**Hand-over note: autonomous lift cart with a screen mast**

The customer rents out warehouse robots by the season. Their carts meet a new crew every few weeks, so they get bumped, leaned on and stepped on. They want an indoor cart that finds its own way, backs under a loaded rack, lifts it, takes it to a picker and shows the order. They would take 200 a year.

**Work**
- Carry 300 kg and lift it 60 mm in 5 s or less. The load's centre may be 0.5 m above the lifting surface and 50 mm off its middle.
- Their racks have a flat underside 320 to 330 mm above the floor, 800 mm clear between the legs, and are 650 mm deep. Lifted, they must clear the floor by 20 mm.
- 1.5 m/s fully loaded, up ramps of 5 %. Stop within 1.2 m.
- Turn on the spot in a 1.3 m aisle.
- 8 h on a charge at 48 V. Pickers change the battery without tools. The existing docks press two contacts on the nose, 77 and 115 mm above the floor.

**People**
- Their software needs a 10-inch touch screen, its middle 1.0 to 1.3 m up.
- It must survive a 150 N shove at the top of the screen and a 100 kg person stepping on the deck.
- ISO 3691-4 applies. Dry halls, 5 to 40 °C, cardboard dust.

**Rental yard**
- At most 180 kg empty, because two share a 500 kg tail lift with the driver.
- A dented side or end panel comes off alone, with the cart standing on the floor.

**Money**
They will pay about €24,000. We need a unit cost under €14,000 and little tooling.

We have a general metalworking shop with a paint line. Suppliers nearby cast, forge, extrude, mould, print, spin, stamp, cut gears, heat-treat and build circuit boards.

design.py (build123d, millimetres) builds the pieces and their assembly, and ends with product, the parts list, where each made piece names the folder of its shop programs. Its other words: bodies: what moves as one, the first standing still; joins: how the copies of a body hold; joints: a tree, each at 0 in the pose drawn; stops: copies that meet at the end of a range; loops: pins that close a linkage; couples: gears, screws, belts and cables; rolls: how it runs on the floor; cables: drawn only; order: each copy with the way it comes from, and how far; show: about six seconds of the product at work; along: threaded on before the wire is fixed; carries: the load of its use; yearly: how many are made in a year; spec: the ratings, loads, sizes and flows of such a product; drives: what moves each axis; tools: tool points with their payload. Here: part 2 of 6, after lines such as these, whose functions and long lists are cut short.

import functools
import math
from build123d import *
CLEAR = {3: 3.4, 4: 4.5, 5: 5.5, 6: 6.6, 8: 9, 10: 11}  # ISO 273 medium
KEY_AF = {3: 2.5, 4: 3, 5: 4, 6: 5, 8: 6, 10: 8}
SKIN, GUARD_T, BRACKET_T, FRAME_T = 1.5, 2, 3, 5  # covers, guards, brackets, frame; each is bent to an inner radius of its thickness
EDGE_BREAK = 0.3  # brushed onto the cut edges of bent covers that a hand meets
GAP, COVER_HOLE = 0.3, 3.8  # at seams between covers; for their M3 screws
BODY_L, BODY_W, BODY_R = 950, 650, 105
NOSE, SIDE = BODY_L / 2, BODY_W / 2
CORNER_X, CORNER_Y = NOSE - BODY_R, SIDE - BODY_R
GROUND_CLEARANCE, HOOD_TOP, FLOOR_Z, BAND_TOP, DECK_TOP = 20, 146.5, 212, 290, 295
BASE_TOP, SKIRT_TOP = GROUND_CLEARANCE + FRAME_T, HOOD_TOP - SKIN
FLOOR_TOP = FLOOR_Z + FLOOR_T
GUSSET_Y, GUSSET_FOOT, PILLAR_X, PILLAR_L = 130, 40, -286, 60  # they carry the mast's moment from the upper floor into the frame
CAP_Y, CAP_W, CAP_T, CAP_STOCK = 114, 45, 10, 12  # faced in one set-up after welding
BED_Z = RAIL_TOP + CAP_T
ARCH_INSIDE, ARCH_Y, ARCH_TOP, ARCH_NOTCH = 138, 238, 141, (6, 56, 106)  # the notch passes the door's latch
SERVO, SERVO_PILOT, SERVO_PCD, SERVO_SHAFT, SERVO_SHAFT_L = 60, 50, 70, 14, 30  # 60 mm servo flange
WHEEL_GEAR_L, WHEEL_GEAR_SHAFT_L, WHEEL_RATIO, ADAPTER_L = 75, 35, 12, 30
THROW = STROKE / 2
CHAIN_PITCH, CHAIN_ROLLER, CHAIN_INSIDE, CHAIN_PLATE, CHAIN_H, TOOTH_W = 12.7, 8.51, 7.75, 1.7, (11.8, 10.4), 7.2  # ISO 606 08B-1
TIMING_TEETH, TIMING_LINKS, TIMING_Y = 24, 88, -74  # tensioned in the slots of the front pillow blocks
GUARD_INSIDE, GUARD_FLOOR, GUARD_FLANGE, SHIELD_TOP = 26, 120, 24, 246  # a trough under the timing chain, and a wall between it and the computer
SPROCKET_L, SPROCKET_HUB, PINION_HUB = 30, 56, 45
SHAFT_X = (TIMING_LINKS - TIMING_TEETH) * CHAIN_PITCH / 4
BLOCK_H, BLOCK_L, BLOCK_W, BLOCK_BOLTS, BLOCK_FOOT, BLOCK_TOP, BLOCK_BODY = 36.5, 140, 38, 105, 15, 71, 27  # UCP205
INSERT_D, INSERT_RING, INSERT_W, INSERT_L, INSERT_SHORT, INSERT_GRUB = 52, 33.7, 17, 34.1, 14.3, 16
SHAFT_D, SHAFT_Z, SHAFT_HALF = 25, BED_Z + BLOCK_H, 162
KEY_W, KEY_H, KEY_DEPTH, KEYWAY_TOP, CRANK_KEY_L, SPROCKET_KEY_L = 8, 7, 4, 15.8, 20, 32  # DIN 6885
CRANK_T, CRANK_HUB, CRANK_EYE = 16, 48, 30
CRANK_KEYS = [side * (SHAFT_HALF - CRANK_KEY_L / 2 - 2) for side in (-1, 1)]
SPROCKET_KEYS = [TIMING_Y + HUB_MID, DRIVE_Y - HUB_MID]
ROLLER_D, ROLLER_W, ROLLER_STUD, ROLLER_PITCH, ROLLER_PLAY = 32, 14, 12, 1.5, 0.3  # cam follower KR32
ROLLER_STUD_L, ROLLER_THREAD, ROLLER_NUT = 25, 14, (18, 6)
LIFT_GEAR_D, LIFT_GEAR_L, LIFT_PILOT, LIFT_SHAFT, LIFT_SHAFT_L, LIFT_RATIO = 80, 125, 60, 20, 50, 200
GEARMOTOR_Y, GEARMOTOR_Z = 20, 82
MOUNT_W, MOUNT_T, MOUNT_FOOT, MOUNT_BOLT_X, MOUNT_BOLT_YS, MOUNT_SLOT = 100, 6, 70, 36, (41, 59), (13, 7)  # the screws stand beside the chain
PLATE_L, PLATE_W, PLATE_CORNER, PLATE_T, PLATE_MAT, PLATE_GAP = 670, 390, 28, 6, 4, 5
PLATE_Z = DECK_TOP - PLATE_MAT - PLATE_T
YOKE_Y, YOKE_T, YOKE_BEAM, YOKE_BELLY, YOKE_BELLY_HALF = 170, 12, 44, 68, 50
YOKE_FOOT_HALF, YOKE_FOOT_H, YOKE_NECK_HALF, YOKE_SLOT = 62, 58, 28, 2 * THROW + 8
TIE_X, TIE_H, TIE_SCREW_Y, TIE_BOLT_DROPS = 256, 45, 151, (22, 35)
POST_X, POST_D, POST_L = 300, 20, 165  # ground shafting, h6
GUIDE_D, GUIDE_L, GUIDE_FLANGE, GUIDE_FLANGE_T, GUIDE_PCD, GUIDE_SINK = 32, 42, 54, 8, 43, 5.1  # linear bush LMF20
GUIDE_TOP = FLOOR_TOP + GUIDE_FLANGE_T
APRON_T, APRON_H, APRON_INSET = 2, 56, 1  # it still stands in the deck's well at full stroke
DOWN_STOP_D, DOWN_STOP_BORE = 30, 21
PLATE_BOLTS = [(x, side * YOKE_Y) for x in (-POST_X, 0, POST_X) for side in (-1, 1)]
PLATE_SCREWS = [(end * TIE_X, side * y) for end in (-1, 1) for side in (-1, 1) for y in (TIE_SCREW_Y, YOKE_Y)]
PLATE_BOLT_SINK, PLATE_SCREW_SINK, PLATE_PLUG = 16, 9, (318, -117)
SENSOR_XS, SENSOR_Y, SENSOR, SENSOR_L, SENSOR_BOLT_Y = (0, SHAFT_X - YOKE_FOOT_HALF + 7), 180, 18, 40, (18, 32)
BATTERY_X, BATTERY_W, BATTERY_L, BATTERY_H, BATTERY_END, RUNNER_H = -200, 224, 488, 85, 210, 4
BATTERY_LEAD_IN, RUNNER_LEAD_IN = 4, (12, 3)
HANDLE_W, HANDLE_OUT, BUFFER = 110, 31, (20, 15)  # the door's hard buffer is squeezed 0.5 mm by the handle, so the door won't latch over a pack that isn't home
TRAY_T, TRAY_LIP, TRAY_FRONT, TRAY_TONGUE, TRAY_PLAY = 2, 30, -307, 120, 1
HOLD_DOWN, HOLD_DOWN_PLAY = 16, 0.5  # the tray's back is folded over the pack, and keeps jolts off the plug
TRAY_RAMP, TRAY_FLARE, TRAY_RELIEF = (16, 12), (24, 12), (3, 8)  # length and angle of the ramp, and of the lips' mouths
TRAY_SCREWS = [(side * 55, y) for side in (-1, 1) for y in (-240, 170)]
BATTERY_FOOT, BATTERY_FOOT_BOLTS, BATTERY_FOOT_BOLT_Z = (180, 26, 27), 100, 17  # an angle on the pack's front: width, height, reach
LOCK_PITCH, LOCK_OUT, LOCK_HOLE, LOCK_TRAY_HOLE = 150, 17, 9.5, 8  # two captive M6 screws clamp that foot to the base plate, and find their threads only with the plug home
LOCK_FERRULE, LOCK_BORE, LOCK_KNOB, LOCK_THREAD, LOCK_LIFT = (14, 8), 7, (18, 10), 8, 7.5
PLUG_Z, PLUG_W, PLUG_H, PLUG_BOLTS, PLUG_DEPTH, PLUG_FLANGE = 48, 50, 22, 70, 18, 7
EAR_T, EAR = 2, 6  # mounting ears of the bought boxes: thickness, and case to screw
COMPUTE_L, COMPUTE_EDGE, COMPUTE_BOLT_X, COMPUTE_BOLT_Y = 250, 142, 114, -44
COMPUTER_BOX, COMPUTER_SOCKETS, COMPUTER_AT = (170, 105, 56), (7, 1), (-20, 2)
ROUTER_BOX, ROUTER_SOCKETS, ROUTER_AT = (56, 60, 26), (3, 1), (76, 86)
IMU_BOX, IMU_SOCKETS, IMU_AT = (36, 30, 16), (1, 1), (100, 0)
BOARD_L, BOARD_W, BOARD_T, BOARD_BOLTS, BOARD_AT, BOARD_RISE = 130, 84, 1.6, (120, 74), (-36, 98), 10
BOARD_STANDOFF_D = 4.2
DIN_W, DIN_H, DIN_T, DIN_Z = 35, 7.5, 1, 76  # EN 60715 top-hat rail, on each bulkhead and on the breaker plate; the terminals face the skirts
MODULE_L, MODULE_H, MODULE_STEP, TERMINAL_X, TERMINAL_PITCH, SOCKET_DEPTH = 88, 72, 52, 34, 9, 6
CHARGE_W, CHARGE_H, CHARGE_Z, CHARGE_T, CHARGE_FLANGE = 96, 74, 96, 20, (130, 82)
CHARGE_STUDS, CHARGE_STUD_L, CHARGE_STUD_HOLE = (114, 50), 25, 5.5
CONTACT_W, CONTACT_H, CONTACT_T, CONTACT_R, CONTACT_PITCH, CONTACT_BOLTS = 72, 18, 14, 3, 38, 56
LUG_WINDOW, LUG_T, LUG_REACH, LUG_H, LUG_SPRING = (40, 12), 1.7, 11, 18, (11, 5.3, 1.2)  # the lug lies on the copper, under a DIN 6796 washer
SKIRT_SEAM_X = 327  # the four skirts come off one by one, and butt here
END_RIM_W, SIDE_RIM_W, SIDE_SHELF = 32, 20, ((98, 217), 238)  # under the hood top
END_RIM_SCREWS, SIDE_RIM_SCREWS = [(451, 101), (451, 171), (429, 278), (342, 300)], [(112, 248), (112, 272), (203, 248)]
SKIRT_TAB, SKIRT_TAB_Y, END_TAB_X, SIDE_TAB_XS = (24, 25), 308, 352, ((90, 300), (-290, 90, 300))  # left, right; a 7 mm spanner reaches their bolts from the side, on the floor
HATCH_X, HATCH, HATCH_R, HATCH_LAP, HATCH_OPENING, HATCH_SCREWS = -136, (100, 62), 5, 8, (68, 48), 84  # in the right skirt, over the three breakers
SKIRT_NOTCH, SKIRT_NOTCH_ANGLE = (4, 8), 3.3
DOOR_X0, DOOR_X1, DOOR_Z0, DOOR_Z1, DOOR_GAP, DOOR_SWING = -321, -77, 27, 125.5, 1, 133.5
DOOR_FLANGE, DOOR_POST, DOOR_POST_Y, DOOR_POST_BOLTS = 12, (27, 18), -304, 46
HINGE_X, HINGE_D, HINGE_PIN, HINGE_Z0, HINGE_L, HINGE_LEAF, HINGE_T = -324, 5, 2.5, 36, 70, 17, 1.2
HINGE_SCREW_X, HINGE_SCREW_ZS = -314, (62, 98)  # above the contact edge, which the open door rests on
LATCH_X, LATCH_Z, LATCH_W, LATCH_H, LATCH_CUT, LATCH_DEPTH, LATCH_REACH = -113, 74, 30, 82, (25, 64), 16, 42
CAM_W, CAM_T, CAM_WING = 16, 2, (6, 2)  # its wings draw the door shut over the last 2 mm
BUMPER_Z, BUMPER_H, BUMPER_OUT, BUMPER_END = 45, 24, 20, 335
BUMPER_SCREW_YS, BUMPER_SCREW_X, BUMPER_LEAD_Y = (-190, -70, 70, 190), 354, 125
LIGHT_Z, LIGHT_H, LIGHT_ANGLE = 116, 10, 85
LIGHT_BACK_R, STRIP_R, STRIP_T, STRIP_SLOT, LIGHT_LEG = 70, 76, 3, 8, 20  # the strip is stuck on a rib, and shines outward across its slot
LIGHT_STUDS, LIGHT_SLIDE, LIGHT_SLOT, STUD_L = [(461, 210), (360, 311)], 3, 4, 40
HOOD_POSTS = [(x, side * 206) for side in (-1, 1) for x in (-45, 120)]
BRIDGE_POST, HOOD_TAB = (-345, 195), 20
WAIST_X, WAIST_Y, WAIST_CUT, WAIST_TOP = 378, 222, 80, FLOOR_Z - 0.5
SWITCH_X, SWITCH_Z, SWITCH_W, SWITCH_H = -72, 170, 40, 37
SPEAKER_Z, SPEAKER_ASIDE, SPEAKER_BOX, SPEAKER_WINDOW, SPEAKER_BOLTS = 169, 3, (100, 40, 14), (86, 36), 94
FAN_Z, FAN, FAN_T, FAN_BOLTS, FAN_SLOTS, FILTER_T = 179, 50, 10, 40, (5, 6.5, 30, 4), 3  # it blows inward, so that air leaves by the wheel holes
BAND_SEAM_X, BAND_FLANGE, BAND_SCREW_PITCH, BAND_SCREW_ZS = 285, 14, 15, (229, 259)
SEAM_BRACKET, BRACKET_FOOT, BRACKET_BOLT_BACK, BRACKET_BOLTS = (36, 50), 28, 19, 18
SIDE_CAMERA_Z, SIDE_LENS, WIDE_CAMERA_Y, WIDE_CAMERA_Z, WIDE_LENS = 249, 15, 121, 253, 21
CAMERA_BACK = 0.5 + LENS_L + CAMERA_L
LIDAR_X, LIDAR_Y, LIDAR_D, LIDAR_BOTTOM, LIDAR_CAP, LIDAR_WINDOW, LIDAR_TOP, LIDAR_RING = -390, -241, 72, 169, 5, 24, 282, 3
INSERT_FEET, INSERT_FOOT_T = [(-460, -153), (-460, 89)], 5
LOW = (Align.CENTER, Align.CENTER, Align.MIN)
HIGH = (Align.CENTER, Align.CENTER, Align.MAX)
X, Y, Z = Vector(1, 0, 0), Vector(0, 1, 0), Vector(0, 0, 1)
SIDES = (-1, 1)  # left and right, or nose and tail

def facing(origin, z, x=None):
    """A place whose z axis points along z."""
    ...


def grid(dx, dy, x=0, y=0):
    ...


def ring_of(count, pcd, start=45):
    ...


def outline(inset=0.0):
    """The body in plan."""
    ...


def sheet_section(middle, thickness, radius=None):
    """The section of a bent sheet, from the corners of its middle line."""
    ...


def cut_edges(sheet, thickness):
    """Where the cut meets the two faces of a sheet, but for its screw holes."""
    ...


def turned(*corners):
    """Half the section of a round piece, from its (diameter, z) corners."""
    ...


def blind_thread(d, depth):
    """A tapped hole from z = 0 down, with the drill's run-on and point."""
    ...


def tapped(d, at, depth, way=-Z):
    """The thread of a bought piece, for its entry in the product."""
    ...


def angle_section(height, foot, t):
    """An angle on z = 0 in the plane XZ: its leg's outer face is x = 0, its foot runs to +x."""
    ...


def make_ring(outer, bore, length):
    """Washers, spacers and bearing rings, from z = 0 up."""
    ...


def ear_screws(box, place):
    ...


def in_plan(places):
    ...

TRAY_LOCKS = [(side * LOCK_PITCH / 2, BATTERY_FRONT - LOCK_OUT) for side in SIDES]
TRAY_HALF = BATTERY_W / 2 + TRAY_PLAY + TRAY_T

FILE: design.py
def make_gearbox_case(d, length, pilot, shaft, thread):
    """A planetary gearbox with its output face on z = 0 and a flange for the servo motor behind."""
    with BuildPart() as case:
        Cylinder(d / 2, length - ADAPTER_L, align=HIGH)
        Cylinder(pilot / 2 - 0.01, 3, align=LOW)
        with BuildSketch(Plane.XY.offset(-length)):
            RectangleRounded(SERVO, SERVO, 5)
        extrude(amount=ADAPTER_L)
        if d < SERVO_PCD:
            with BuildSketch():
                RectangleRounded(SERVO, SERVO, 5)
            extrude(amount=-14)
        ring = ADAPTER_L + 4 - length
        revolve(turned((0, 3), (shaft + 6.04, 3), (shaft + 6.04, -14), (d - 14, -14), (d - 14, ring), (30, ring), (30, 4 - length), (SERVO_PILOT, 4 - length), (SERVO_PILOT, -length), (0, -length)), Axis.Z, mode=Mode.SUBTRACT)
        with Locations(*ring_of(4, SERVO_PCD)):
            Hole(thread / 2, 12)
        with Locations(*[Pos(0, 0, -length) * place for place in ring_of(4, SERVO_PCD)]):
            Hole(5 / 2, 12)
    return case.part


def gearbox_threads(length, thread):
    return [tapped(d, (Pos(0, 0, z) * place).position, 12, way) for d, z, way in ((thread, 0, -Z), (5, -length, Z)) for place in ring_of(4, SERVO_PCD)]


def make_gearbox_output(d, length, shaft, shaft_length, key):
    """Planet carrier, shaft and key."""
    back = ADAPTER_L + 4.1 - length
    with BuildPart() as output:
        revolve(turned((0, shaft_length), (shaft - 1.01, shaft_length), (shaft - 0.01, shaft_length - 0.5), (shaft - 0.01, 4), (shaft + 6, 4), (shaft + 6, -14.1), (d - 16, -14.1), (d - 16, back), (10, back), (10, back + 16), (0, back + 16)), Axis.Z)
        with Locations((0, 0, shaft_length - 3)):
            Box(shaft / 2 + 0.4 * key, key, shaft_length - 13, align=(Align.MIN, Align.CENTER, Align.MAX))
    return output.part


def make_gearbox_input():
    """Sun gear and keyed hub; z = 0 is the motor's flange."""
    with BuildPart() as hub:
        revolve(turned((SERVO_SHAFT, 5), (28, 5), (28, ADAPTER_L + 3), (9.9, ADAPTER_L + 3), (9.9, ADAPTER_L + 20), (0, ADAPTER_L + 20), (0, SERVO_SHAFT_L), (SERVO_SHAFT, SERVO_SHAFT_L)), Axis.Z)
        Box(SERVO_SHAFT / 2 + 2.3, 5, SERVO_SHAFT_L, align=(Align.MIN, Align.CENTER, Align.MIN), mode=Mode.SUBTRACT)
    return hub.part


# ================================================================ lift
def pitch_radius(teeth):
    return CHAIN_PITCH / 2 / math.sin(math.pi / teeth)


def chain_pins(teeth_1, teeth_2, centres, links):
    """The pins of a chain round sprockets at the origin and on +x, clockwise from the top of the first."""
    r1, r2 = pitch_radius(teeth_1), pitch_radius(teeth_2)
    a = math.asin((r1 - r2) / centres)
    wrap_1, wrap_2 = teeth_1 * (0.5 + a / math.pi), teeth_2 * (0.5 - a / math.pi)
    run = (links - wrap_1 - wrap_2) / 2
    step = centres * math.cos(a) / run
    pins = []
    for s in range(links):
        if s < run:
            pins.append(Vector(r1 * math.sin(a), r1 * math.cos(a)) + Vector(math.cos(a), -math.sin(a)) * s * step)
        elif s < run + wrap_2:
            pins.append(Vector(centres, 0) + Vector(0, r2).rotate(Axis.Z, -math.degrees(a) - (s - run) * 360 / teeth_2))
        elif s < 2 * run + wrap_2:
            pins.append(Vector(centres + r2 * math.sin(a), -r2 * math.cos(a)) - Vector(math.cos(a), math.sin(a)) * (s - run - wrap_2) * step)
        else:
            pins.append(Vector(0, -r1).rotate(Axis.Z, math.degrees(a) - (s - 2 * run - wrap_2) * 360 / teeth_1))
    return pins


def make_chain(pins):
    links = [Location((p + q) / 2, (0, 0, math.degrees(math.atan2(q.Y - p.Y, q.X - p.X)))) for p, q in zip(pins, pins[1:] + pins[:1])]
    with BuildPart() as chain:
        with BuildSketch():
            with Locations(*pins):
                Circle(CHAIN_ROLLER / 2)
        extrude(amount=CHAIN_INSIDE / 2, both=True)
        for layer, height in enumerate(CHAIN_H):  # inner and outer plates
            start = CHAIN_INSIDE / 2 + layer * CHAIN_PLATE
            with BuildSketch(Plane.XY.offset(start), Plane.XY.offset(-start - CHAIN_PLATE)):
                with Locations(*links[layer::2]):
                    SlotCenterToCenter(CHAIN_PITCH, height)
            extrude(amount=CHAIN_PLATE)
    return chain.part


def make_sprocket(teeth, bore, hub, key, keyway_top, first_gap=0.0):
    """Its teeth are centred on z = 0, its hub points to +z, its keyway and set screw to +x."""
    r, seat = pitch_radius(teeth), 0.52 * CHAIN_ROLLER
    with BuildPart() as sprocket:
        with BuildSketch(mode=Mode.PRIVATE) as gap:
            with Locations((r, 0)):
                Circle(seat)
            Polygon((r - seat / 2, -0.86 * seat), (r + 4, -1.55 * seat), (r + 4, 1.55 * seat), (r - seat / 2, 0.86 * seat), align=None)
        with BuildSketch():
            Circle(r + 2.6)
            with PolarLocations(0, teeth, first_gap):
                add(gap.sketch, mode=Mode.SUBTRACT)
        extrude(amount=TOOTH_W / 2, both=True)
        Cylinder(hub / 2, SPROCKET_L - TOOTH_W / 2, align=LOW)
        Hole(bore / 2)
        Box(keyway_top, key, 2 * SPROCKET_L, align=(Align.MIN, Align.CENTER, Align.CENTER), mode=Mode.SUBTRACT)
        with Locations(facing((hub / 2, 0, SPROCKET_L / 2), X)):
            Hole(6 / 2, hub / 2 - bore / 2)
    return sprocket.part


def make_pillow_block():
    """The shaft lies along y, through the origin."""
    hub = BLOCK_TOP - BLOCK_H
    with BuildPart() as housing:
        with BuildSketch(Plane.XY.offset(-BLOCK_H)):
            RectangleRounded(BLOCK_L, BLOCK_W, 0.3 * BLOCK_W)
            with GridLocations(BLOCK_BOLTS, 0, 2, 1):
                SlotOverall(18, 13, mode=Mode.SUBTRACT)
        extrude(amount=BLOCK_FOOT)
        with BuildSketch(Plane.XZ):
            Circle(hub)
            Polygon((-1.12 * hub, BLOCK_FOOT / 2 - BLOCK_H), (1.12 * hub, BLOCK_FOOT / 2 - BLOCK_H), (hub, 0), (-hub, 0), align=None)
        extrude(amount=BLOCK_BODY / 2, both=True)
        with Locations(Rot(0, 40, 0)):
            Cylinder(3, hub + 7, align=LOW)  # grease nipple
        with Locations(facing((0, 0, 0), Y)):
            Hole(INSERT_D / 2)
    return housing.part


def make_insert_ring():
    """The pillow block's inner ring, with a grub screw in its long end."""
    with BuildPart() as ring:
        add(Pos(0, 0, -INSERT_SHORT) * make_ring(INSERT_RING, SHAFT_D, INSERT_L))
        with Locations(facing((INSERT_RING / 2, 0, INSERT_GRUB), X)):
            Hole(6 / 2, INSERT_RING / 4)
    return ring.part


def make_crank_shaft():
    d = SHAFT_D - 0.01
    with BuildPart() as shaft:
        Cylinder(d / 2, 2 * SHAFT_HALF)
        chamfer(shaft.edges().filter_by(GeomType.CIRCLE), 0.5)
        with BuildSketch(Plane((SHAFT_D / 2 - KEY_DEPTH, 0, 0), x_dir=Z, z_dir=X)):
            for length, places in ((CRANK_KEY_L, CRANK_KEYS), (SPROCKET_KEY_L, SPROCKET_KEYS)):
                with Locations(*[(z, 0) for z in places]):
                    SlotOverall(length, KEY_W)
        extrude(amount=KEY_DEPTH, mode=Mode.SUBTRACT)
    return shaft.part


def make_crank():
    """Keyway and set screw are at +x, the cam follower at -x."""
    lean = math.asin((CRANK_HUB - CRANK_EYE) / 2 / THROW)
    hub, eye = Vector(-math.sin(lean), math.cos(lean)) * CRANK_HUB / 2, Vector(-THROW, 0) + Vector(-math.sin(lean), math.cos(lean)) * CRANK_EYE / 2
    with BuildPart() as crank:
        with BuildSketch():
            with BuildLine():
                Line(hub, eye)
                ThreePointArc(eye, (-THROW - CRANK_EYE / 2, 0), (eye.X, -eye.Y))
                Line((eye.X, -eye.Y), (hub.X, -hub.Y))
                ThreePointArc((hub.X, -hub.Y), (CRANK_HUB / 2, 0), hub)
            make_face()
        extrude(amount=-CRANK_T, dir=Z)
        Hole(SHAFT_D / 2)
        Box(KEYWAY_TOP, KEY_W, CRANK_T, align=(Align.MIN, Align.CENTER, Align.MAX), mode=Mode.SUBTRACT)
        with Locations((-THROW, 0)):
            Hole(ROLLER_STUD / 2)  # H7 for the stud
        with Locations(facing((CRANK_HUB / 2, 0, -CRANK_T / 2), X)):
            Hole(6 / 2, (CRANK_HUB - SHAFT_D) / 2)
    return crank.part


def make_follower_stud():
    with BuildPart() as stud:
        revolve(turned((0, -ROLLER_STUD_L), (ROLLER_STUD - 2, -ROLLER_STUD_L), (ROLLER_STUD, 1 - ROLLER_STUD_L), (ROLLER_STUD, 0),
                       (24, 0), (24, 0.95), (18, 0.95), (18, ROLLER_W + 1.05), (24, ROLLER_W + 1.05), (24, ROLLER_W + 2), (0, ROLLER_W + 2)), Axis.Z)
        with BuildSketch(Plane.XY.offset(ROLLER_W + 2)):
            RegularPolygon(3, 6, major_radius=False)
        extrude(amount=-6, mode=Mode.SUBTRACT)
    return stud.part


def make_gearbox_bracket():
    """The gearbox sits on the face x = 0; slots in the foot take up the chain's slack."""
    centre = GEARMOTOR_Z - BASE_TOP
    with BuildPart() as bracket:
        extrude(angle_section(centre + LIFT_GEAR_D / 2 + 2, MOUNT_FOOT, MOUNT_T), MOUNT_W / 2, both=True)
        chamfer(bracket.edges().filter_by(Axis.X).group_by(Axis.Z)[-1], 12)
        with Locations(facing((0, 0, centre), X, Z)):
            Hole(LIFT_PILOT / 2 + 0.1)
            with Locations(*ring_of(4, SERVO_PCD)):  # the 80 mm gearbox's own pattern; the screws clamp, and don't bear on the web
                Hole(CLEAR[6] / 2)
        with BuildSketch():
            with Locations(*[(x, side * MOUNT_BOLT_X) for x in MOUNT_BOLT_YS for side in SIDES]):
                SlotOverall(*MOUNT_SLOT, rotation=90)
        extrude(amount=MOUNT_T, mode=Mode.SUBTRACT)
    return bracket.part


GUARD_WALL = TIMING_Y + GUARD_INSIDE / 2  # the chain's side of the wall


def make_chain_guard():
    """A trough under the timing chain's lower run. It hangs from the left rail cap, z = 0, and its other flange carries the computer tray."""
    mid, floor = GUARD_T / 2, GUARD_FLOOR - BED_Z - GUARD_T / 2
    outer, inner = GUARD_WALL - GUARD_INSIDE - mid, GUARD_WALL + mid
    with BuildPart() as guard:
        extrude(Plane.YZ * sheet_section([(-CAP_Y - 10, mid), (outer, mid), (outer, floor), (inner, floor), (inner, -mid), (inner + GUARD_FLANGE, -mid)], GUARD_T), COMPUTE_L / 2, both=True)
        for d, y in ((CLEAR[4], -CAP_Y), (4, COMPUTE_BOLT_Y)):
            with Locations(*[(end * COMPUTE_BOLT_X, y) for end in SIDES]):
                Hole(d / 2)
    return guard.part


SLOT_DROP = PLATE_Z - (SHAFT_Z - THROW) + ROLLER_PLAY / 2  # the slot's upper face lies on the rollers


def make_yoke():
    """Its top edge is y = 0. The rollers run in its slots; its belly and one foot trip the lift switches."""
    foot_top, foot_low = YOKE_FOOT_H / 2 - SLOT_DROP, -YOKE_FOOT_H / 2 - SLOT_DROP
    inner, outer = SHAFT_X - YOKE_FOOT_HALF, SHAFT_X + YOKE_FOOT_HALF
    half = [(YOKE_BELLY_HALF, -YOKE_BELLY), (2 * YOKE_BELLY_HALF, -YOKE_BEAM), (SHAFT_X - YOKE_NECK_HALF, -YOKE_BEAM), (SHAFT_X - YOKE_NECK_HALF, foot_top), (inner, foot_top), (inner, foot_low),
            (outer, foot_low), (outer, foot_top), (SHAFT_X + YOKE_NECK_HALF, foot_top), (SHAFT_X + YOKE_NECK_HALF, -YOKE_BEAM), (outer, -YOKE_BEAM), (outer, 0)]
    with BuildPart() as yoke:
        with BuildSketch() as flat:
            Polygon(*half, *[(-x, y) for x, y in half[::-1]], align=None)
            fillet(flat.vertices().filter_by(lambda v: v.Y < -YOKE_BEAM or v.Y < 0 and abs(v.X) < outer - 1), 6)
            with Locations(*[(end * SHAFT_X, -SLOT_DROP) for end in SIDES]):
                SlotCenterToCenter(YOKE_SLOT, ROLLER_D + ROLLER_PLAY, mode=Mode.SUBTRACT)
        extrude(amount=YOKE_T / 2, both=True)
        with Locations(*[(end * TIE_X, -drop) for end in SIDES for drop in TIE_BOLT_DROPS]):
            Hole(CLEAR[6] / 2)
        with Locations(facing((0, 0, 0), Y)):
            add(blind_thread(6, 14), mode=Mode.SUBTRACT)
        with Locations(*[facing((end * TIE_X, 0, 0), Y) for end in SIDES]):
            add(blind_thread(4, 10), mode=Mode.SUBTRACT)
    return yoke.part


def make_tie():
    half = YOKE_Y - YOKE_T / 2
    with BuildPart() as tie:
        Box(2 * half, TIE_H, YOKE_T, align=(Align.CENTER, Align.MAX, Align.CENTER))
        with Locations(*[facing((side * half, -drop, 0), X * side) for side in SIDES for drop in TIE_BOLT_DROPS]):
            add(blind_thread(6, 16), mode=Mode.SUBTRACT)
        with Locations(*[facing((side * TIE_SCREW_Y, 0, 0), Y) for side in SIDES]):
            add(blind_thread(4, 10), mode=Mode.SUBTRACT)
    return tie.part


def make_guide_post():
    with BuildPart() as post:
        revolve(turned((0, 0), (POST_D - 1, 0), (POST_D, -0.5), (POST_D, 1 - POST_L), (POST_D - 2, -POST_L), (0, -POST_L)), Axis.Z)
        add(blind_thread(6, 14), mode=Mode.SUBTRACT)
    return post.part


def make_guide_bush():
    with BuildPart() as bush:
        Cylinder(GUIDE_FLANGE / 2, GUIDE_FLANGE_T, align=LOW)
        Cylinder(GUIDE_D / 2, GUIDE_L - GUIDE_FLANGE_T, align=HIGH)
        Hole(POST_D / 2 + 0.02)
        with Locations(*[Pos(0, 0, GUIDE_FLANGE_T) * place for place in ring_of(4, GUIDE_PCD)]):
            CounterBoreHole(CLEAR[5] / 2, 4.5, GUIDE_SINK, GUIDE_FLANGE_T)
    return bush.part


def make_down_stop():
    return make_ring(DOWN_STOP_D, DOWN_STOP_BORE, PLATE_Z - GUIDE_TOP)


def plate_outline(grow=0.0):
    with BuildSketch() as plan:
        Rectangle(PLATE_L + 2 * grow, PLATE_W + 2 * grow)
        chamfer(plan.vertices(), PLATE_CORNER + 0.6 * grow)
    return plan.sketch


def make_lift_plate():
    with BuildPart() as plate:
        extrude(plate_outline(), PLATE_T)
        for d, places in ((6, PLATE_BOLTS), (4, PLATE_SCREWS)):
            with Locations(*places):
                Hole(CLEAR[d] / 2 + 0.25)  # wide, so that each post finds its bush before it is tightened
        with Locations(PLATE_PLUG):
            Hole(6 / 2)  # takes a lifting eye, and is shut by a screw
    return plate.part


def make_half_skirt(grow, height, notch):
    """Half of a wall round the lift plate, with its middle grow outside the plate's edge. It hangs from z = 0, and is notched over the lift switches."""
    x, y, cut = PLATE_L / 2 + grow, PLATE_W / 2 + grow, PLATE_CORNER + 0.6 * grow
    with BuildPart() as wall:
        extrude(sheet_section([(-x, GAP), (-x, y - cut), (cut - x, y), (x - cut, y), (x, y - cut), (x, GAP)], APRON_T), height, dir=-Z)
        with Locations(*[(sensor, y, -notch) for sensor in SENSOR_XS]):
            Box(SENSOR + 4, 2 * APRON_T, height, align=HIGH, mode=Mode.SUBTRACT)
    return wall.part


def make_apron():
    """Half of the guard that keeps fingers from under the raised plate."""
    return make_half_skirt(-APRON_INSET - APRON_T / 2, APRON_H, PLATE_Z - FLOOR_TOP - SENSOR - 2)


def make_plate_mat():
    with BuildPart() as mat:
        extrude(plate_outline(), PLATE_MAT)
        for d, places in ((PLATE_BOLT_SINK, PLATE_BOLTS + [PLATE_PLUG]), (PLATE_SCREW_SINK, PLATE_SCREWS)):
            with Locations(*places):
                Hole(d / 2)
    return mat.part


def make_lift_switch():
    """Its sensing face is y = 0."""
    with BuildPart() as switch:
        Box(SENSOR, SENSOR_L, SENSOR, align=(Align.CENTER, Align.MIN, Align.MIN))
        with Locations(*[(0, y, SENSOR) for y in SENSOR_BOLT_Y]):
            CounterBoreHole(CLEAR[3] / 2, 3.2, 4)
    return switch.part


# ================================================================ battery and electrics
def make_battery_tray(brushed=True):
    """A ramp and two flared lips lead the battery in; its back stops the pack and holds it down."""
    wall, back, mid = TRAY_HALF - TRAY_T / 2, BATTERY_END + TRAY_T / 2, TRAY_T / 2
    lips_end, (ramp, slope), (flare, spread), (relief, rise) = BATTERY_END - 14, TRAY_RAMP, TRAY_FLARE, TRAY_RELIEF
    top = TRAY_T + RUNNER_H + BATTERY_H + HOLD_DOWN_PLAY + mid
    lips_start, floor = TRAY_FRONT + flare + 2 * relief, 2 * (wall - 3 * TRAY_T)
    ramp_end = (TRAY_FRONT - ramp * math.cos(math.radians(slope)), mid - ramp * math.sin(math.radians(slope)))
    mouth = (wall + flare * math.sin(math.radians(spread)), lips_start - 2 * relief - flare * math.cos(math.radians(spread)))
    with BuildPart() as tray:
        extrude(Plane.XZ.offset(-lips_end) * sheet_section([(-wall, TRAY_LIP), (-wall, mid), (wall, mid), (wall, TRAY_LIP)], TRAY_T), lips_end - lips_start, dir=-Y)
        extrude(Plane.YZ * sheet_section([(lips_end, mid), (back, mid), (back, top), (BATTERY_END - HOLD_DOWN, top)], TRAY_T), TRAY_TONGUE / 2, both=True)
        extrude(Plane.YZ * sheet_section([ramp_end, (TRAY_FRONT, mid), (lips_start, mid)], TRAY_T), floor / 2, both=True)
        for side in SIDES:
            lip = sheet_section([(side * wall, lips_start), (side * wall, lips_start - 2 * relief), (side * mouth[0], mouth[1])], TRAY_T)
            extrude(Plane.XY.offset(rise) * lip, TRAY_LIP - rise, dir=Z)
        for d, places in ((CLEAR[4], TRAY_SCREWS), (LOCK_TRAY_HOLE, TRAY_LOCKS)):
            with Locations(*places):
                Hole(d / 2)
        with Locations(facing((0, back, PLUG_Z), Y, X)):
            Box(PLUG_W + 1, PLUG_H + 1, 2 * TRAY_T, mode=Mode.SUBTRACT)
            with GridLocations(PLUG_BOLTS, 0, 2, 1):
                Hole(CLEAR[4] / 2, TRAY_T)
        if brushed:
            chamfer(cut_edges(tray.part, TRAY_T), EDGE_BREAK)
    return tray.part


def make_battery():
    """It stands on two runners; its socket is in the end y = 0, its handle at the other."""
    toe, lift = RUNNER_LEAD_IN
    with BuildPart() as battery:
        with BuildSketch(Plane.XZ):
            with Locations((0, RUNNER_H)):
                RectangleRounded(BATTERY_W, BATTERY_H, 5, align=(Align.CENTER, Align.MIN))
        extrude(amount=BATTERY_L)
        chamfer(battery.faces().sort_by(Axis.Y)[-1].edges(), BATTERY_LEAD_IN)
        with BuildSketch(*[Plane.YZ.offset(side * (BATTERY_W / 2 - 22)) for side in SIDES]):
            Polygon((8 - BATTERY_L, 0), (-8 - toe, 0), (-8, lift), (-8, RUNNER_H), (8 - BATTERY_L, RUNNER_H), align=None)
        extrude(amount=10, both=True)
        with BuildSketch(Plane.XY.offset(RUNNER_H + BATTERY_H / 2)):
            with Locations((0, -BATTERY_L)):
                RectangleRounded(HANDLE_W, 2 * HANDLE_OUT, 12)
                RectangleRounded(HANDLE_W - 16, 2 * HANDLE_OUT - 16, 5, mode=Mode.SUBTRACT)
        extrude(amount=8, both=True)
        with Locations((0, 0, PLUG_Z - TRAY_T)):
            Box(PLUG_W, 2 * PLUG_DEPTH + 1, PLUG_H, mode=Mode.SUBTRACT)
            Box(PLUG_BOLTS + 14, 2 * 3, PLUG_H + 8, mode=Mode.SUBTRACT)  # passes the plug's screw heads
        with Locations(*[facing((side * BATTERY_FOOT_BOLTS / 2, -BATTERY_L, BATTERY_FOOT_BOLT_Z), -Y) for side in SIDES]):
            Hole(5 / 2, 10)
    return battery.part


def make_battery_foot():
    """Its face x = 0 is screwed to the pack's front; its foot lies on the tray and carries the two lock screws."""
    width, height, reach = BATTERY_FOOT
    with BuildPart() as foot:
        extrude(angle_section(height, reach, BRACKET_T), width / 2, both=True)
        fillet(foot.edges().filter_by(Axis.X).group_by(Axis.Z)[-1] + foot.edges().filter_by(Axis.Z).group_by(Axis.X)[-1], 4)
        with Locations(*[facing((0, side * BATTERY_FOOT_BOLTS / 2, BATTERY_FOOT_BOLT_Z), X) for side in SIDES]):
            Hole(CLEAR[5] / 2, BRACKET_T)
        with Locations((LOCK_OUT, 0)):
            with GridLocations(0, LOCK_PITCH, 1, 2):
                Hole(LOCK_HOLE / 2)
    return foot.part


def make_lock_ferrule():
    """It is clinched in the battery's foot, whose top is z = 0; its spring and retaining ring are inside."""
    with BuildPart() as ferrule:
        Cylinder(LOCK_FERRULE[0] / 2, LOCK_FERRULE[1], align=LOW)
        Cylinder(LOCK_HOLE / 2, BRACKET_T - 0.5, align=HIGH)
        Hole(LOCK_BORE / 2)
    return ferrule.part


LOCK_TIP = -BRACKET_T - TRAY_T - FRAME_T


def make_lock_screw():
    """Its knob bears on the ferrule. The knurl is not drawn"""
    (knob, high), seat = LOCK_KNOB, LOCK_FERRULE[1]
    with BuildPart() as screw:
        revolve(turned((0, LOCK_TIP), (4.5, LOCK_TIP), (6, LOCK_TIP + 0.75), (6, seat), (knob, seat), (knob, seat + high - 1), (knob - 2, seat + high), (0, seat + high)), Axis.Z)
        with BuildSketch(Plane.XY.offset(seat + high)):
            RegularPolygon(KEY_AF[6] / 2, 6, major_radius=False)
        extrude(amount=-4, mode=Mode.SUBTRACT)
    return screw.part


def make_battery_plug():
    """Its flange sits on z = 0, its nose points down."""
    with BuildPart() as plug:
        Box(PLUG_BOLTS + 14, PLUG_H + 8, PLUG_FLANGE, align=LOW)
        Box(PLUG_W, PLUG_H, 22, align=LOW)
        Box(PLUG_W, PLUG_H, PLUG_DEPTH + TRAY_T, align=HIGH)
        chamfer(plug.edges().group_by(Axis.Z)[0], 2)
        with GridLocations(PLUG_BOLTS, 0, 2, 1):
            Hole(4 / 2)
    return plug.part


def socket_row(box, count, rows):
    """The middles of a device's sockets, and their pitch."""
    pitch = (box[0] - 10) / count
    ys = [box[1] / 2 - 11] if rows == 1 else [side * box[1] / 4 for side in SIDES]
    return [((k - (count - 1) / 2) * pitch, y) for y in ys for k in range(count)], pitch

def make_device(box, sockets, fins=0):
    """A bought box on two ears, with keyed sockets in its top and, for some, cooling fins."""
    (length, width, height), (middles, pitch) = box, socket_row(box, *sockets)
    with BuildPart() as device:
        Box(*box, align=LOW)
        fillet(device.edges().filter_by(Axis.Z), 2)
        Box(length + 4 * EAR, min(width - 4, 40), EAR_T, align=LOW)
        with Locations(*ear_screws(box, Pos())):
            Hole(CLEAR[4] / 2)
        with Locations(*[(x, y, height) for x, y in middles]):
            Box(pitch - 4, 12, 2 * SOCKET_DEPTH, mode=Mode.SUBTRACT)
        if fins:
            with Locations((0, -10, height)):
                with GridLocations(0, (width - 28) / fins, 1, fins):
                    Box(length, (width - 28) / fins - 3, 20, mode=Mode.SUBTRACT)
    return device.part


COMPUTE_TOP, BOARD_Z = BED_Z + GUARD_T, BED_Z + BOARD_RISE
COMPUTER_SEAT, ROUTER_SEAT, IMU_SEAT = Pos(*COMPUTER_AT, COMPUTE_TOP), Pos(*ROUTER_AT, COMPUTE_TOP), Pos(*IMU_AT, COMPUTE_TOP) * Rot(0, 0, 90)
COMPUTE_DEVICE_SCREWS = in_plan(ear_screws(COMPUTER_BOX, COMPUTER_SEAT) + ear_screws(ROUTER_BOX, ROUTER_SEAT) + ear_screws(IMU_BOX, IMU_SEAT))
COMPUTE_SCREWS = [(end * COMPUTE_BOLT_X, y) for y in (COMPUTE_BOLT_Y, CAP_Y) for end in SIDES]
BOARD_SCREWS = grid(*BOARD_BOLTS, *BOARD_AT)


def make_computer_tray():
    """It lies beside the timing chain and lifts straight out; its upstand keeps oil and cables apart."""
    wall, mid = GUARD_WALL + GUARD_T / 2, GUARD_T / 2
    with BuildPart() as tray:
        extrude(Plane.YZ * sheet_section([(wall, SHIELD_TOP - BED_Z), (wall, mid), (COMPUTE_EDGE, mid)], GUARD_T), COMPUTE_L / 2, both=True)
        fillet(tray.edges().filter_by(Axis.Y).group_by(Axis.Z)[-1], 10)
        for d, places in ((CLEAR[4], COMPUTE_SCREWS), (4, COMPUTE_DEVICE_SCREWS), (BOARD_STANDOFF_D, BOARD_SCREWS)):
            with Locations(*places):
                Hole(d / 2)
    return tray.part


def make_interface_board():
    with BuildPart() as board:
        with BuildSketch():
            RectangleRounded(BOARD_L, BOARD_W, 3)
        extrude(amount=BOARD_T)
        with GridLocations(*BOARD_BOLTS, 2, 2):
            Hole(3.2 / 2)
    return board.part


def make_din_rail(length, holes):
    with BuildPart() as rail:
        with BuildSketch(Plane.XZ):
            half = [(13.5, 0), (13.5, DIN_H - DIN_T), (DIN_W / 2, DIN_H - DIN_T), (DIN_W / 2, DIN_H), (13.5 - DIN_T, DIN_H), (13.5 - DIN_T, DIN_T)]
            Polygon(*half, *[(-x, z) for x, z in half[::-1]], align=None)
        extrude(amount=length / 2, both=True)
        with Locations(*[(0, y) for y in holes]):
            Hole(CLEAR[5] / 2)
    return rail.part


@functools.cache
def make_din_module(width):
    """Switchgear that clips on the rail, with a step for its terminals at each end."""
    hook = DIN_W / 2 - 0.6
    half = [(DIN_W / 2, DIN_H), (DIN_W / 2, DIN_H - DIN_T), (hook, DIN_H - DIN_T), (DIN_W / 2, 3), (DIN_W / 2 + 1.5, 3), (DIN_W / 2 + 1.5, 22), (DIN_W / 2 + 3, 22), (DIN_W / 2 + 3, 3),
            (MODULE_L / 2, 3), (MODULE_L / 2, MODULE_STEP), (22.5, MODULE_STEP), (22.5, MODULE_H)]
    with BuildPart() as module:
        with BuildSketch(Plane.XZ):
            Polygon(*half, *[(-x, z) for x, z in half[::-1]], align=None)
        extrude(amount=width / 2 - 0.1, both=True)
        with Locations((0, 0, MODULE_STEP)):
            with GridLocations(2 * TERMINAL_X, TERMINAL_PITCH, 2, width // TERMINAL_PITCH):
                Hole(3, SOCKET_DEPTH)
    return module.part


def make_charging_block():
    """Its face, z = 0, stands flush in the nose skirt's window; its flange lies behind the skin."""
    with BuildPart() as block:
        with Locations((0, 0, -SKIN)):
            Box(*CHARGE_FLANGE, CHARGE_T - SKIN, align=HIGH)
        Box(CHARGE_W - 2 * GAP, CHARGE_H - 2 * GAP, SKIN, align=HIGH)
        with BuildSketch():
            with GridLocations(0, CONTACT_PITCH, 1, 2):
                RectangleRounded(CONTACT_W + 0.2, CONTACT_H + 0.2, CONTACT_R + 0.1)
        extrude(amount=-CONTACT_T, mode=Mode.SUBTRACT)
        with BuildSketch():
            with GridLocations(0, CONTACT_PITCH, 1, 2):
                SlotOverall(*LUG_WINDOW)
        extrude(amount=-CHARGE_T, mode=Mode.SUBTRACT)
        with GridLocations(CONTACT_BOLTS, CONTACT_PITCH, 2, 2):
            Hole(CLEAR[4] / 2)
        with GridLocations(*CHARGE_STUDS, 2, 2):
            Hole(CHARGE_STUD_HOLE / 2)
    return block.part


def make_charging_pad():
    """Its back is z = 0. Two screws hold it; the middle one only clamps the lug."""
    with BuildPart() as pad:
        with BuildSketch():
            RectangleRounded(CONTACT_W, CONTACT_H, CONTACT_R)
        extrude(amount=-CONTACT_T)
        add(blind_thread(5, 9), mode=Mode.SUBTRACT)
        with GridLocations(CONTACT_BOLTS, 0, 2, 1):
            add(blind_thread(4, 8), mode=Mode.SUBTRACT)
    return pad.part


def make_ring_terminal():
    """Its barrel stands up from the palm, z = 0."""
    with BuildPart() as terminal:
        with BuildSketch():
            with Locations((LUG_REACH / 2, 0)):
                SlotCenterToCenter(LUG_REACH, 9.5)
        extrude(amount=LUG_T)
        Hole(5.3 / 2)
        with Locations((LUG_REACH, 0)):
            Cylinder(3.2, LUG_H, align=LOW)
    return terminal.part


# ================================================================ hood
def wrap_section(seam):
    """A cover round the nose, in plan, from one seam to the other."""
    x, y = NOSE - SKIN / 2, SIDE - SKIN / 2
    return sheet_section([(-seam, -y), (-x, -y), (-x, y), (-seam, y)], SKIN, BODY_R - SKIN)


def sector(start, end):
    """A wedge through the skin at both corners of the nose, in degrees from the side."""
    with BuildSketch() as wedges:
        for side in SIDES:
            reach = [(-CORNER_X - 2 * BODY_R * math.sin(math.radians(a)), side * (CORNER_Y + 2 * BODY_R * math.cos(math.radians(a)))) for a in (start, (start + end) / 2, end)]
            Polygon(*[(-CORNER_X, side * CORNER_Y), *reach][::side], align=None)
    return wedges.sketch


BUMPER_SCREWS = [facing((SKIN - NOSE, y, BUMPER_Z), X) for y in BUMPER_SCREW_YS] + [facing((-BUMPER_SCREW_X, side * (SIDE - SKIN), BUMPER_Z), -Y * side) for side in SIDES]


def make_skirt_end(charging_window, brushed):
    notch = math.degrees(SKIRT_NOTCH[0] / 2 / BODY_R)
    with BuildPart() as skirt:
        extrude(Plane.XY.offset(GROUND_CLEARANCE) * wrap_section(SKIRT_SEAM_X + GAP), SKIRT_TOP - GROUND_CLEARANCE, dir=Z)
        extrude(Plane.XY.offset(LIGHT_Z) * sector(45 - LIGHT_ANGLE / 2, 45 + LIGHT_ANGLE / 2), LIGHT_H / 2 + GAP, both=True, mode=Mode.SUBTRACT)
        extrude(Plane.XY.offset(GROUND_CLEARANCE) * sector(SKIRT_NOTCH_ANGLE - notch, SKIRT_NOTCH_ANGLE + notch), SKIRT_NOTCH[1], both=True, mode=Mode.SUBTRACT)
        with Locations(*BUMPER_SCREWS):
            Hole(CLEAR[4] / 2, 2 * SKIN)
        with Locations(facing((-NOSE, BUMPER_LEAD_Y, BUMPER_Z), X)):
            Hole(4, 2 * SKIN)
        if charging_window:
            with Locations((-NOSE, 0, CHARGE_Z)):
                Box(4 * SKIN, CHARGE_W, CHARGE_H, mode=Mode.SUBTRACT)
        if brushed:
            chamfer(cut_edges(skirt.part, SKIN), EDGE_BREAK)
    return skirt.part


def make_skirt_nose(brushed=True):
    return make_skirt_end(True, brushed)


def make_skirt_tail(brushed=True):
    return make_skirt_end(False, brushed)


def make_side_skirt():
    with BuildPart() as panel:
        with BuildSketch():
            with Locations((0, GROUND_CLEARANCE)):
                Rectangle(2 * SKIRT_SEAM_X, SKIRT_TOP - GROUND_CLEARANCE, align=(Align.CENTER, Align.MIN))
        extrude(amount=SKIN)
    return panel.part


def make_skirt_right(brushed=True):
    with BuildPart() as panel:
        add(make_side_skirt())
        with BuildSketch():
            with Locations((HATCH_X, DIN_Z)):
                RectangleRounded(*HATCH, HATCH_R)
        extrude(amount=SKIN, mode=Mode.SUBTRACT)
        if brushed:
            chamfer(cut_edges(panel.part, SKIN), EDGE_BREAK)
    return panel.part


def make_hatch_frame():
    """It is spot-welded behind the right skirt, whose inner face is z = 0, and the hatch lies on it."""
    with BuildPart() as frame:
        with BuildSketch():
            RectangleRounded(HATCH[0] + 2 * HATCH_LAP, HATCH[1] + 2 * HATCH_LAP, HATCH_R)
            RectangleRounded(*HATCH_OPENING, HATCH_R, mode=Mode.SUBTRACT)
        extrude(amount=-BRACKET_T)
        with GridLocations(HATCH_SCREWS, 0, 2, 1):
            Hole(4 / 2)
    return frame.part


def make_breaker_hatch():
    with BuildPart() as hatch:
        with BuildSketch():
            RectangleRounded(HATCH[0] - 4 * GAP, HATCH[1] - 4 * GAP, HATCH_R - 2 * GAP)
        extrude(amount=SKIN)
        with GridLocations(HATCH_SCREWS, 0, 2, 1):
            Hole(CLEAR[4] / 2)
    return hatch.part


def make_skirt_left(brushed=True):
    with BuildPart() as panel:
        add(make_side_skirt())
        with BuildSketch():
            with Locations((DOOR_X1 + DOOR_GAP, DOOR_Z1 + DOOR_GAP)):
                RectangleRounded(SKIRT_SEAM_X, SKIRT_TOP, 1, align=(Align.MAX, Align.MAX))
        extrude(amount=SKIN, mode=Mode.SUBTRACT)
        if brushed:
            chamfer(cut_edges(panel.part, SKIN), EDGE_BREAK)
    return panel.part


def make_end_rim():
    """It is welded inside the top edge of the nose or the tail skirt, takes the hood top's screws and carries the lights."""
    with BuildPart() as rim:
        with BuildSketch():
            add(outline(SKIN))
            add(outline(SKIN + END_RIM_W), mode=Mode.SUBTRACT)
            with Locations((SKIRT_SEAM_X + GAP, 0)):
                Rectangle(BODY_L, BODY_W, align=(Align.MAX, Align.CENTER), mode=Mode.SUBTRACT)
        extrude(amount=GUARD_T)
        with Locations(*[(x, side * y) for x, y in END_RIM_SCREWS for side in SIDES]):
            Hole(3 / 2)
    return rim.part


def make_side_rim():
    """It stiffens a side skirt's top edge, and takes the hood top's screws."""
    (start, end), inner = SIDE_SHELF
    with BuildPart() as rim:
        with BuildSketch() as flat:
            with Locations((0, SIDE - SKIN)):
                Rectangle(2 * SKIRT_SEAM_X, SIDE_RIM_W, align=(Align.CENTER, Align.MAX))
            with Locations((start, inner)):
                Rectangle(end - start, SIDE - SKIN - inner, align=(Align.MIN, Align.MIN))
            fillet(flat.vertices().filter_by(lambda v: 0 < v.X < SKIRT_SEAM_X - 1 and v.Y < SIDE - 2 * SKIN), 6)
        extrude(amount=GUARD_T / 2, both=True)
        with Locations(*SIDE_RIM_SCREWS):
            Hole(3 / 2)
    return rim.part


def make_skirt_tab():
    """Its hole is the origin, and its edge at +y is welded to the skirt."""
    with BuildPart() as tab:
        with BuildSketch() as flat:
            with Locations((0, SIDE - SKIN - SKIRT_TAB_Y)):
                Rectangle(*SKIRT_TAB, align=(Align.CENTER, Align.MAX))
            fillet(flat.vertices().group_by(Axis.Y)[0], 5)
        extrude(amount=BRACKET_T)
        Hole(4 / 2)
    return tab.part


def make_wheel_arch():
    """It is welded to a side skirt and comes off with it; the swing arm shuts its inner end."""
    wall, top, low, (depth, start, end) = (ARCH_INSIDE + SKIN) / 2, ARCH_TOP + SKIN / 2, BASE_TOP + 1, ARCH_NOTCH
    with BuildPart() as arch:
        extrude(Plane.XZ.offset(-ARCH_Y) * sheet_section([(-wall, low), (-wall, top), (wall, top), (wall, low)], SKIN), SIDE - SKIN - ARCH_Y, dir=Y)
        with Locations((wall, SIDE - SKIN, start)):
            Box(2 * SKIN, 2 * depth, end - start, align=LOW, mode=Mode.SUBTRACT)
    return arch.part


LIGHTS = [(end, side) for end in SIDES for side in SIDES]
END_SCREWS = [(end * x, side * y) for end, side in LIGHTS for x, y in END_RIM_SCREWS]
SIDE_SCREWS = [(x, side * y) for side in SIDES for x, y in SIDE_RIM_SCREWS]
LIGHT_HANGERS = [(end * x, side * y) for end, side in LIGHTS for x, y in LIGHT_STUDS]


def waist_line(inset):
    """Half of the waist in plan: the left wall, the corner that is cut away for the lidar, and the front wall."""
    x, y, cut = WAIST_X - inset, WAIST_Y - inset, WAIST_CUT - inset * (2 - math.sqrt(2))
    return [(x, -y), (cut - x, -y), (-x, cut - y), (-x, y)]


def make_hood_top():
    inside = waist_line(SKIN)[:3]
    with BuildPart() as top:
        with BuildSketch():
            add(outline())
            Polygon(*inside[::-1], *[(-x, -y) for x, y in inside[::-1]], align=None, mode=Mode.SUBTRACT)
            for x, y in HOOD_POSTS + [BRIDGE_POST]:  # tabs inside the waist
                with Locations((x, math.copysign(WAIST_Y, y))):
                    SlotCenterToCenter(2 * (WAIST_Y - abs(y)), HOOD_TAB, rotation=90)
        extrude(amount=SKIN)
        with Locations(*HOOD_POSTS, BRIDGE_POST):
            Hole(CLEAR[4] / 2)
        with Locations(*END_SCREWS, *SIDE_SCREWS):
            Hole(COVER_HOLE / 2)
    return top.part


def waist_corner(z, aside=0):
    """On the outside of the cut corner at the nose."""
    return facing((WAIST_CUT / 2 - WAIST_X, WAIST_CUT / 2 - WAIST_Y, z), (-1, -1, 0), (1, -1, 0)) * Pos(aside, 0, 0)


def make_waist_half():
    corners = waist_line(SKIN / 2)
    corners[0], corners[-1] = (WAIST_X, corners[0][1]), (corners[-1][0], WAIST_Y - SKIN)
    with BuildPart() as waist:
        extrude(Plane.XY.offset(HOOD_TOP) * sheet_section(corners, SKIN), WAIST_TOP - HOOD_TOP, dir=Z)
    return waist.part


def make_waist_front():
    with BuildPart() as waist:
        add(make_waist_half())
        with Locations((SWITCH_X, -WAIST_Y, SWITCH_Z)):
            Box(SWITCH_W - 5, 4 * SKIN, SWITCH_H - 5, mode=Mode.SUBTRACT)
        with BuildSketch(Plane(waist_corner(SPEAKER_Z, SPEAKER_ASIDE))):
            RectangleRounded(*SPEAKER_WINDOW, 2)
            with GridLocations(SPEAKER_BOLTS, 0, 2, 1):
                Circle(CLEAR[3] / 2)
        extrude(amount=-SKIN, mode=Mode.SUBTRACT)
    return waist.part


def make_waist_rear():
    count, pitch, length, width = FAN_SLOTS
    with BuildPart() as waist:
        add(make_waist_half())
        with BuildSketch(Plane(waist_corner(FAN_Z))):
            with GridLocations(0, pitch, 1, count):
                SlotOverall(length, width)
            with GridLocations(FAN_BOLTS, FAN_BOLTS, 2, 2):
                Circle(CLEAR[3] / 2)
        extrude(amount=-SKIN, mode=Mode.SUBTRACT)
    return waist.part


def make_door(brushed=True):
    """Its inner face is z = 0. Two flanges stiffen it, for it holds the battery in."""
    low, high, tip = DOOR_Z0 + SKIN / 2, DOOR_Z1 - SKIN / 2, SKIN - DOOR_FLANGE
    with BuildPart() as door:
        extrude(Plane.YZ.offset(DOOR_X0) * sheet_section([(low, tip), (low, SKIN / 2), (high, SKIN / 2), (high, tip)], SKIN), DOOR_X1 - DOOR_X0, dir=X)
        with BuildSketch():
            with Locations((LATCH_X, LATCH_Z)):
                SlotOverall(LATCH_CUT[1], LATCH_CUT[0], rotation=90)
            with Locations(*[(HINGE_SCREW_X, z) for z in HINGE_SCREW_ZS]):
                Circle(CLEAR[3] / 2)
        extrude(amount=SKIN, mode=Mode.SUBTRACT)
        if brushed:
            chamfer(cut_edges(door.part, SKIN), EDGE_BREAK)
    return door.part


def make_door_post():
    """An angle that carries the hinge: its face x = 0 is screwed to the bulkhead's wing, and the hinge is welded under its foot."""
    with BuildPart() as post:
        extrude(angle_section(*DOOR_POST, BRACKET_T), HINGE_L / 2, both=True)
        with Locations(*[facing((0, side * DOOR_POST_BOLTS / 2, DOOR_POST_Y + SIDE - SKIN - HINGE_T), X) for side in SIDES]):
            Hole(CLEAR[4] / 2, BRACKET_T)
    return post.part


def make_hinge_leaf(way):
    """The pin is z, on the skin's outer face. The fixed leaf (way -1) has the end knuckles and the pin, the door's leaf the middle one."""
    knuckle = HINGE_L / 4
    spans = [(0, knuckle), (HINGE_L - knuckle, knuckle)] if way < 0 else [(knuckle, HINGE_L - 2 * knuckle)]
    with BuildPart() as leaf:
        with Locations((way * (HINGE_D / 2 + 0.2 + HINGE_LEAF) / 2, SKIN + HINGE_T / 2, 0)):
            Box(HINGE_LEAF - HINGE_D / 2 - 0.2, HINGE_T, HINGE_L, align=LOW)
        for z, length in spans:
            with BuildSketch(Plane.XY.offset(z)):
                Circle(HINGE_D / 2)
                Polygon(*[(0, 0), (way * 2.9, 0.8), (way * 2.9, SKIN + HINGE_T), (way * 1.2, SKIN + HINGE_T)][::way], align=None)
            extrude(amount=length)
        if way < 0:
            Cylinder(HINGE_PIN / 2, HINGE_L, align=LOW)
        else:
            Hole(HINGE_PIN / 2 + 0.03)
            with Locations(*[facing((HINGE_SCREW_X - HINGE_X, 0, z - HINGE_Z0), -Y) for z in HINGE_SCREW_ZS]):
                Hole(CLEAR[3] / 2)
    return leaf.part


def catches(half, depth):
    """Two springy catches that snap behind a skin whose cut-out is 2 x half wide."""
    corners = [(half - 3.5, -depth), (half - 0.1, 6 - depth), (half + 0.5, -SKIN), (half - 0.1, -SKIN), (half - 0.1, -0.3), (half - 1.2, -0.3), (half - 1.2, 6 - depth), (half - 3.5, 2.5 - depth)]
    with BuildSketch(Plane.XZ) as section:
        for side in SIDES:
            Polygon(*[(side * x, z) for x, z in corners][::side], align=None)
    return section.sketch


def make_latch_housing():
    """The door's outer face is z = 0, and y is up."""
    with BuildPart() as housing:
        with BuildSketch():
            SlotOverall(LATCH_H, LATCH_W, rotation=90)
        extrude(amount=1.5)
        with BuildSketch():
            SlotOverall(LATCH_CUT[1] - 0.4, LATCH_CUT[0] - 0.4, rotation=90)
        extrude(amount=-LATCH_DEPTH)
        with Locations(*[(side * LATCH_CUT[0] / 2, 0, 0) for side in SIDES]):
            Box(6, 18, LATCH_DEPTH, align=HIGH, mode=Mode.SUBTRACT)
        extrude(catches(LATCH_CUT[0] / 2, LATCH_DEPTH), 8, both=True)
        Hole(4.03)
    return housing.part


def make_latch_handle():
    with BuildPart() as handle:
        with BuildSketch(Plane.XY.offset(1.5)):
            SlotOverall(LATCH_H - 10, LATCH_W - 10, rotation=90)
        extrude(amount=2.5)
        chamfer(handle.edges().group_by(Axis.Z)[-1], 1)
        with Locations((0, -LATCH_H / 6, 4)):
            Box(LATCH_W, 1, 1.4, mode=Mode.SUBTRACT)  # between lever and push button
        with Locations((0, 0, 1.5)):
            Cylinder(4, LATCH_DEPTH + 1.5, align=HIGH)
            Box(5.6, 5.6, LATCH_DEPTH + 4.5, align=HIGH)
    return handle.part


def make_latch_cam():
    crank, half, (wing, drop) = LATCH_REACH - 8, CAM_W / 2, CAM_WING
    face = [(-half - wing, -SKIN - drop), (-half, -SKIN), (half, -SKIN), (half + wing, -SKIN - drop)]
    with BuildPart() as cam:
        with BuildSketch(Plane.XZ):
            Polygon((-half, -LATCH_DEPTH), (-half, -LATCH_DEPTH - CAM_T), (crank + CAM_T, -LATCH_DEPTH - CAM_T), (crank + CAM_T, -SKIN), (crank, -SKIN), (crank, -LATCH_DEPTH), align=None)
        extrude(amount=half, both=True)
        with BuildSketch(Plane.YZ.offset(crank + CAM_T)):
            Polygon(*[(y, z - CAM_T) for y, z in face], *face[::-1], align=None)
        extrude(amount=LATCH_REACH - crank - CAM_T)
        Box(5.6, 5.6, 3 * LATCH_DEPTH, mode=Mode.SUBTRACT)
    return cam.part


def make_door_buffer():
    with BuildPart() as buffer:
        Cylinder(BUFFER[0] / 2, BUFFER[1], align=HIGH)
        fillet(buffer.edges().sort_by(Axis.Z)[0], 3)
    return buffer.part


def make_contact_edge():
    with BuildPart() as edge:
        with BuildSketch(Plane.XY.offset(BUMPER_Z)) as plan:
            add(outline(-BUMPER_OUT))
            with Locations((-BUMPER_END, 0)):
                Rectangle(BODY_L, 2 * BODY_W, align=(Align.MIN, Align.CENTER), mode=Mode.SUBTRACT)
            fillet(plan.vertices().group_by(Axis.X)[-1], BUMPER_OUT - 6)
        extrude(amount=BUMPER_H / 2, both=True)
        fillet(edge.edges().filter_by(Plane.XY), 6)
        extrude(outline(), HOOD_TOP, mode=Mode.SUBTRACT)
        with Locations(*BUMPER_SCREWS):
            Hole(4 / 2, 10)
    return edge.part


def make_light_guide():
    """An edge-lit arc about the corner's centre; its tongue fills the slot in the skirt."""
    inside = BODY_R - SKIN - 0.2
    tongue = 2 * (BODY_R - SKIN) * math.sin(math.radians(LIGHT_ANGLE / 2)) - 2 * GAP
    slot = CenterArc((0, 0), STRIP_R + STRIP_SLOT / 2, 0, 90)
    with BuildPart() as guide:
        with BuildSketch():
            Circle(BODY_R)
            Rectangle(2 * BODY_R, tongue, rotation=45, mode=Mode.INTERSECT)
            Circle(inside)
            Circle(LIGHT_BACK_R, mode=Mode.SUBTRACT)
            Rectangle(BODY_R, BODY_R, align=(Align.MIN, Align.MIN), mode=Mode.INTERSECT)
            with Locations((LIGHT_BACK_R, 0)):
                Rectangle(inside - LIGHT_BACK_R, LIGHT_LEG, align=(Align.MIN, Align.MAX))
            with Locations((0, LIGHT_BACK_R)):
                Rectangle(LIGHT_LEG, inside - LIGHT_BACK_R, align=(Align.MAX, Align.MIN))
            SlotArc(slot, STRIP_SLOT, mode=Mode.SUBTRACT)
        extrude(amount=LIGHT_H / 2, both=True)
        with BuildSketch():  # slots, in which it is pushed out flush
            with Locations(*[Pos(x - CORNER_X, y - CORNER_Y) * Rot(0, 0, 45) * Pos(LIGHT_SLIDE / 2, 0) for x, y in LIGHT_STUDS]):
                SlotCenterToCenter(LIGHT_SLIDE, LIGHT_SLOT)
        extrude(amount=LIGHT_H, both=True, mode=Mode.SUBTRACT)
    return guide.part


def make_led_strip():
    """Its adhesive back is the hollow side."""
    back, front = 2 * STRIP_R, 2 * (STRIP_R + STRIP_T)
    with BuildPart() as strip:
        revolve(turned((back, -LIGHT_H / 2), (front, -LIGHT_H / 2), (front, LIGHT_H / 2), (back, LIGHT_H / 2)), Axis.Z, 90)
    return strip.part


def make_main_switch():
    """The waist's outer face is z = 0, and y is up."""
    with BuildPart() as switch:
        Box(SWITCH_W, SWITCH_H, 2, align=LOW)
        Box(SWITCH_W - 11, SWITCH_H - 5.2, 22, align=HIGH)
        extrude(catches((SWITCH_W - 5) / 2, 20), 6, both=True)
        with Locations((0, -1, 0)):
            Box(SWITCH_W - 4, SWITCH_H / 2 - 3, 2, align=(Align.CENTER, Align.MAX, Align.MIN), mode=Mode.SUBTRACT)
    return switch.part


def make_switch_rocker():
    with BuildPart() as rocker:
        with Locations((0, -1, 0)):
            Box(SWITCH_W - 4, SWITCH_H / 2 - 3, 5, align=(Align.CENTER, Align.MAX, Align.MIN))
        chamfer(rocker.edges().group_by(Axis.Z)[-1], 1)
    return rocker.part


def make_loudspeaker():
    with BuildPart() as speaker:
        Box(*SPEAKER_BOX, align=HIGH)
        with BuildSketch():
            SlotOverall(SPEAKER_WINDOW[0] - 4, SPEAKER_WINDOW[1] - 2)
        extrude(amount=-2, mode=Mode.SUBTRACT)
        with GridLocations(SPEAKER_BOLTS, 0, 2, 1):
            Hole(3 / 2, 8)
    return speaker.part


def make_fan_filter():
    """Its mesh is drawn coarse"""
    with BuildPart() as mesh:
        with BuildSketch():
            RectangleRounded(FAN, FAN, 4)
            with GridLocations(7, 7, 5, 5):
                Rectangle(6, 6, mode=Mode.SUBTRACT)
            with GridLocations(FAN_BOLTS, FAN_BOLTS, 2, 2):
                Circle(CLEAR[3] / 2, mode=Mode.SUBTRACT)
        extrude(amount=-FILTER_T)
    return mesh.part


def make_fan_frame():
    with BuildPart() as frame:
        with BuildSketch():
            RectangleRounded(FAN, FAN, 4)
            Circle(FAN / 2 - 1.5, mode=Mode.SUBTRACT)
        extrude(amount=-FAN_T)
        with Locations((0, 0, -FAN_T)):
            Box(FAN - 2, 3, 1.5, align=LOW)
            Cylinder(11, 1.5, align=LOW)
            Cylinder(1.5, 7, align=LOW)
        with GridLocations(FAN_BOLTS, FAN_BOLTS, 2, 2):
            Hole(3 / 2)
    return frame.part


def make_fan_rotor():
    with BuildPart() as rotor:
        with Locations((0, 0, 1.5 - FAN_T)):
            Cylinder(11, FAN_T - 2.5, align=LOW)
            Hole(1.52, 5.6)
        with Locations(*[Pos(0, 0, -4.5) * place * Rot(55, 0, 0) for place in ring_of(7, FAN / 2 + 6)]):
            Box(12.5, 1, 9)
    return rotor.part


# ================================================================ upper body
SEAM_BRACKETS = [facing((end * BAND_SEAM_X, side * (SIDE - SKIN), FLOOR_TOP), Z, -Y * side) for end in SIDES for side in SIDES]
CAMERA_BRACKETS = [facing((0, side * (SIDE - CAMERA_BACK), FLOOR_TOP), Z, -Y * side) for side in SIDES] + [Pos(CAMERA_BACK - NOSE, WIDE_CAMERA_Y, FLOOR_TOP)]
TURNS = [Rot(0, 0, 0), Rot(0, 0, 180)]  # nose and tail
LIDARS = [turn * facing((LIDAR_X, LIDAR_Y, 0), Z, Y) for turn in TURNS]
LIDAR_BRACKETS = [place * Pos(LIDAR_D / 2, 0, FLOOR_TOP) for place in LIDARS]
BRACKET_HOLES = [Pos(BRACKET_BOLT_BACK, side * BRACKET_BOLTS / 2, BRACKET_T) for side in SIDES]
BRACKET_SCREWS = [place * hole for place in SEAM_BRACKETS + CAMERA_BRACKETS + LIDAR_BRACKETS for hole in BRACKET_HOLES]
GUIDES = grid(2 * POST_X, 2 * YOKE_Y)
GUIDE_SCREWS = [Pos(x, y, GUIDE_TOP - GUIDE_SINK) * place for x, y in GUIDES for place in ring_of(4, GUIDE_PCD)]
INSERT_SCREWS = [turn * Pos(x, y, FLOOR_TOP + INSERT_FOOT_T) for turn in TURNS for x, y in INSERT_FEET]
SENSOR_SCREWS = [(x, SENSOR_Y + y) for x in SENSOR_XS for y in SENSOR_BOLT_Y]
PILLARS = [(PILLAR_X, side * CAP_Y) for side in SIDES]
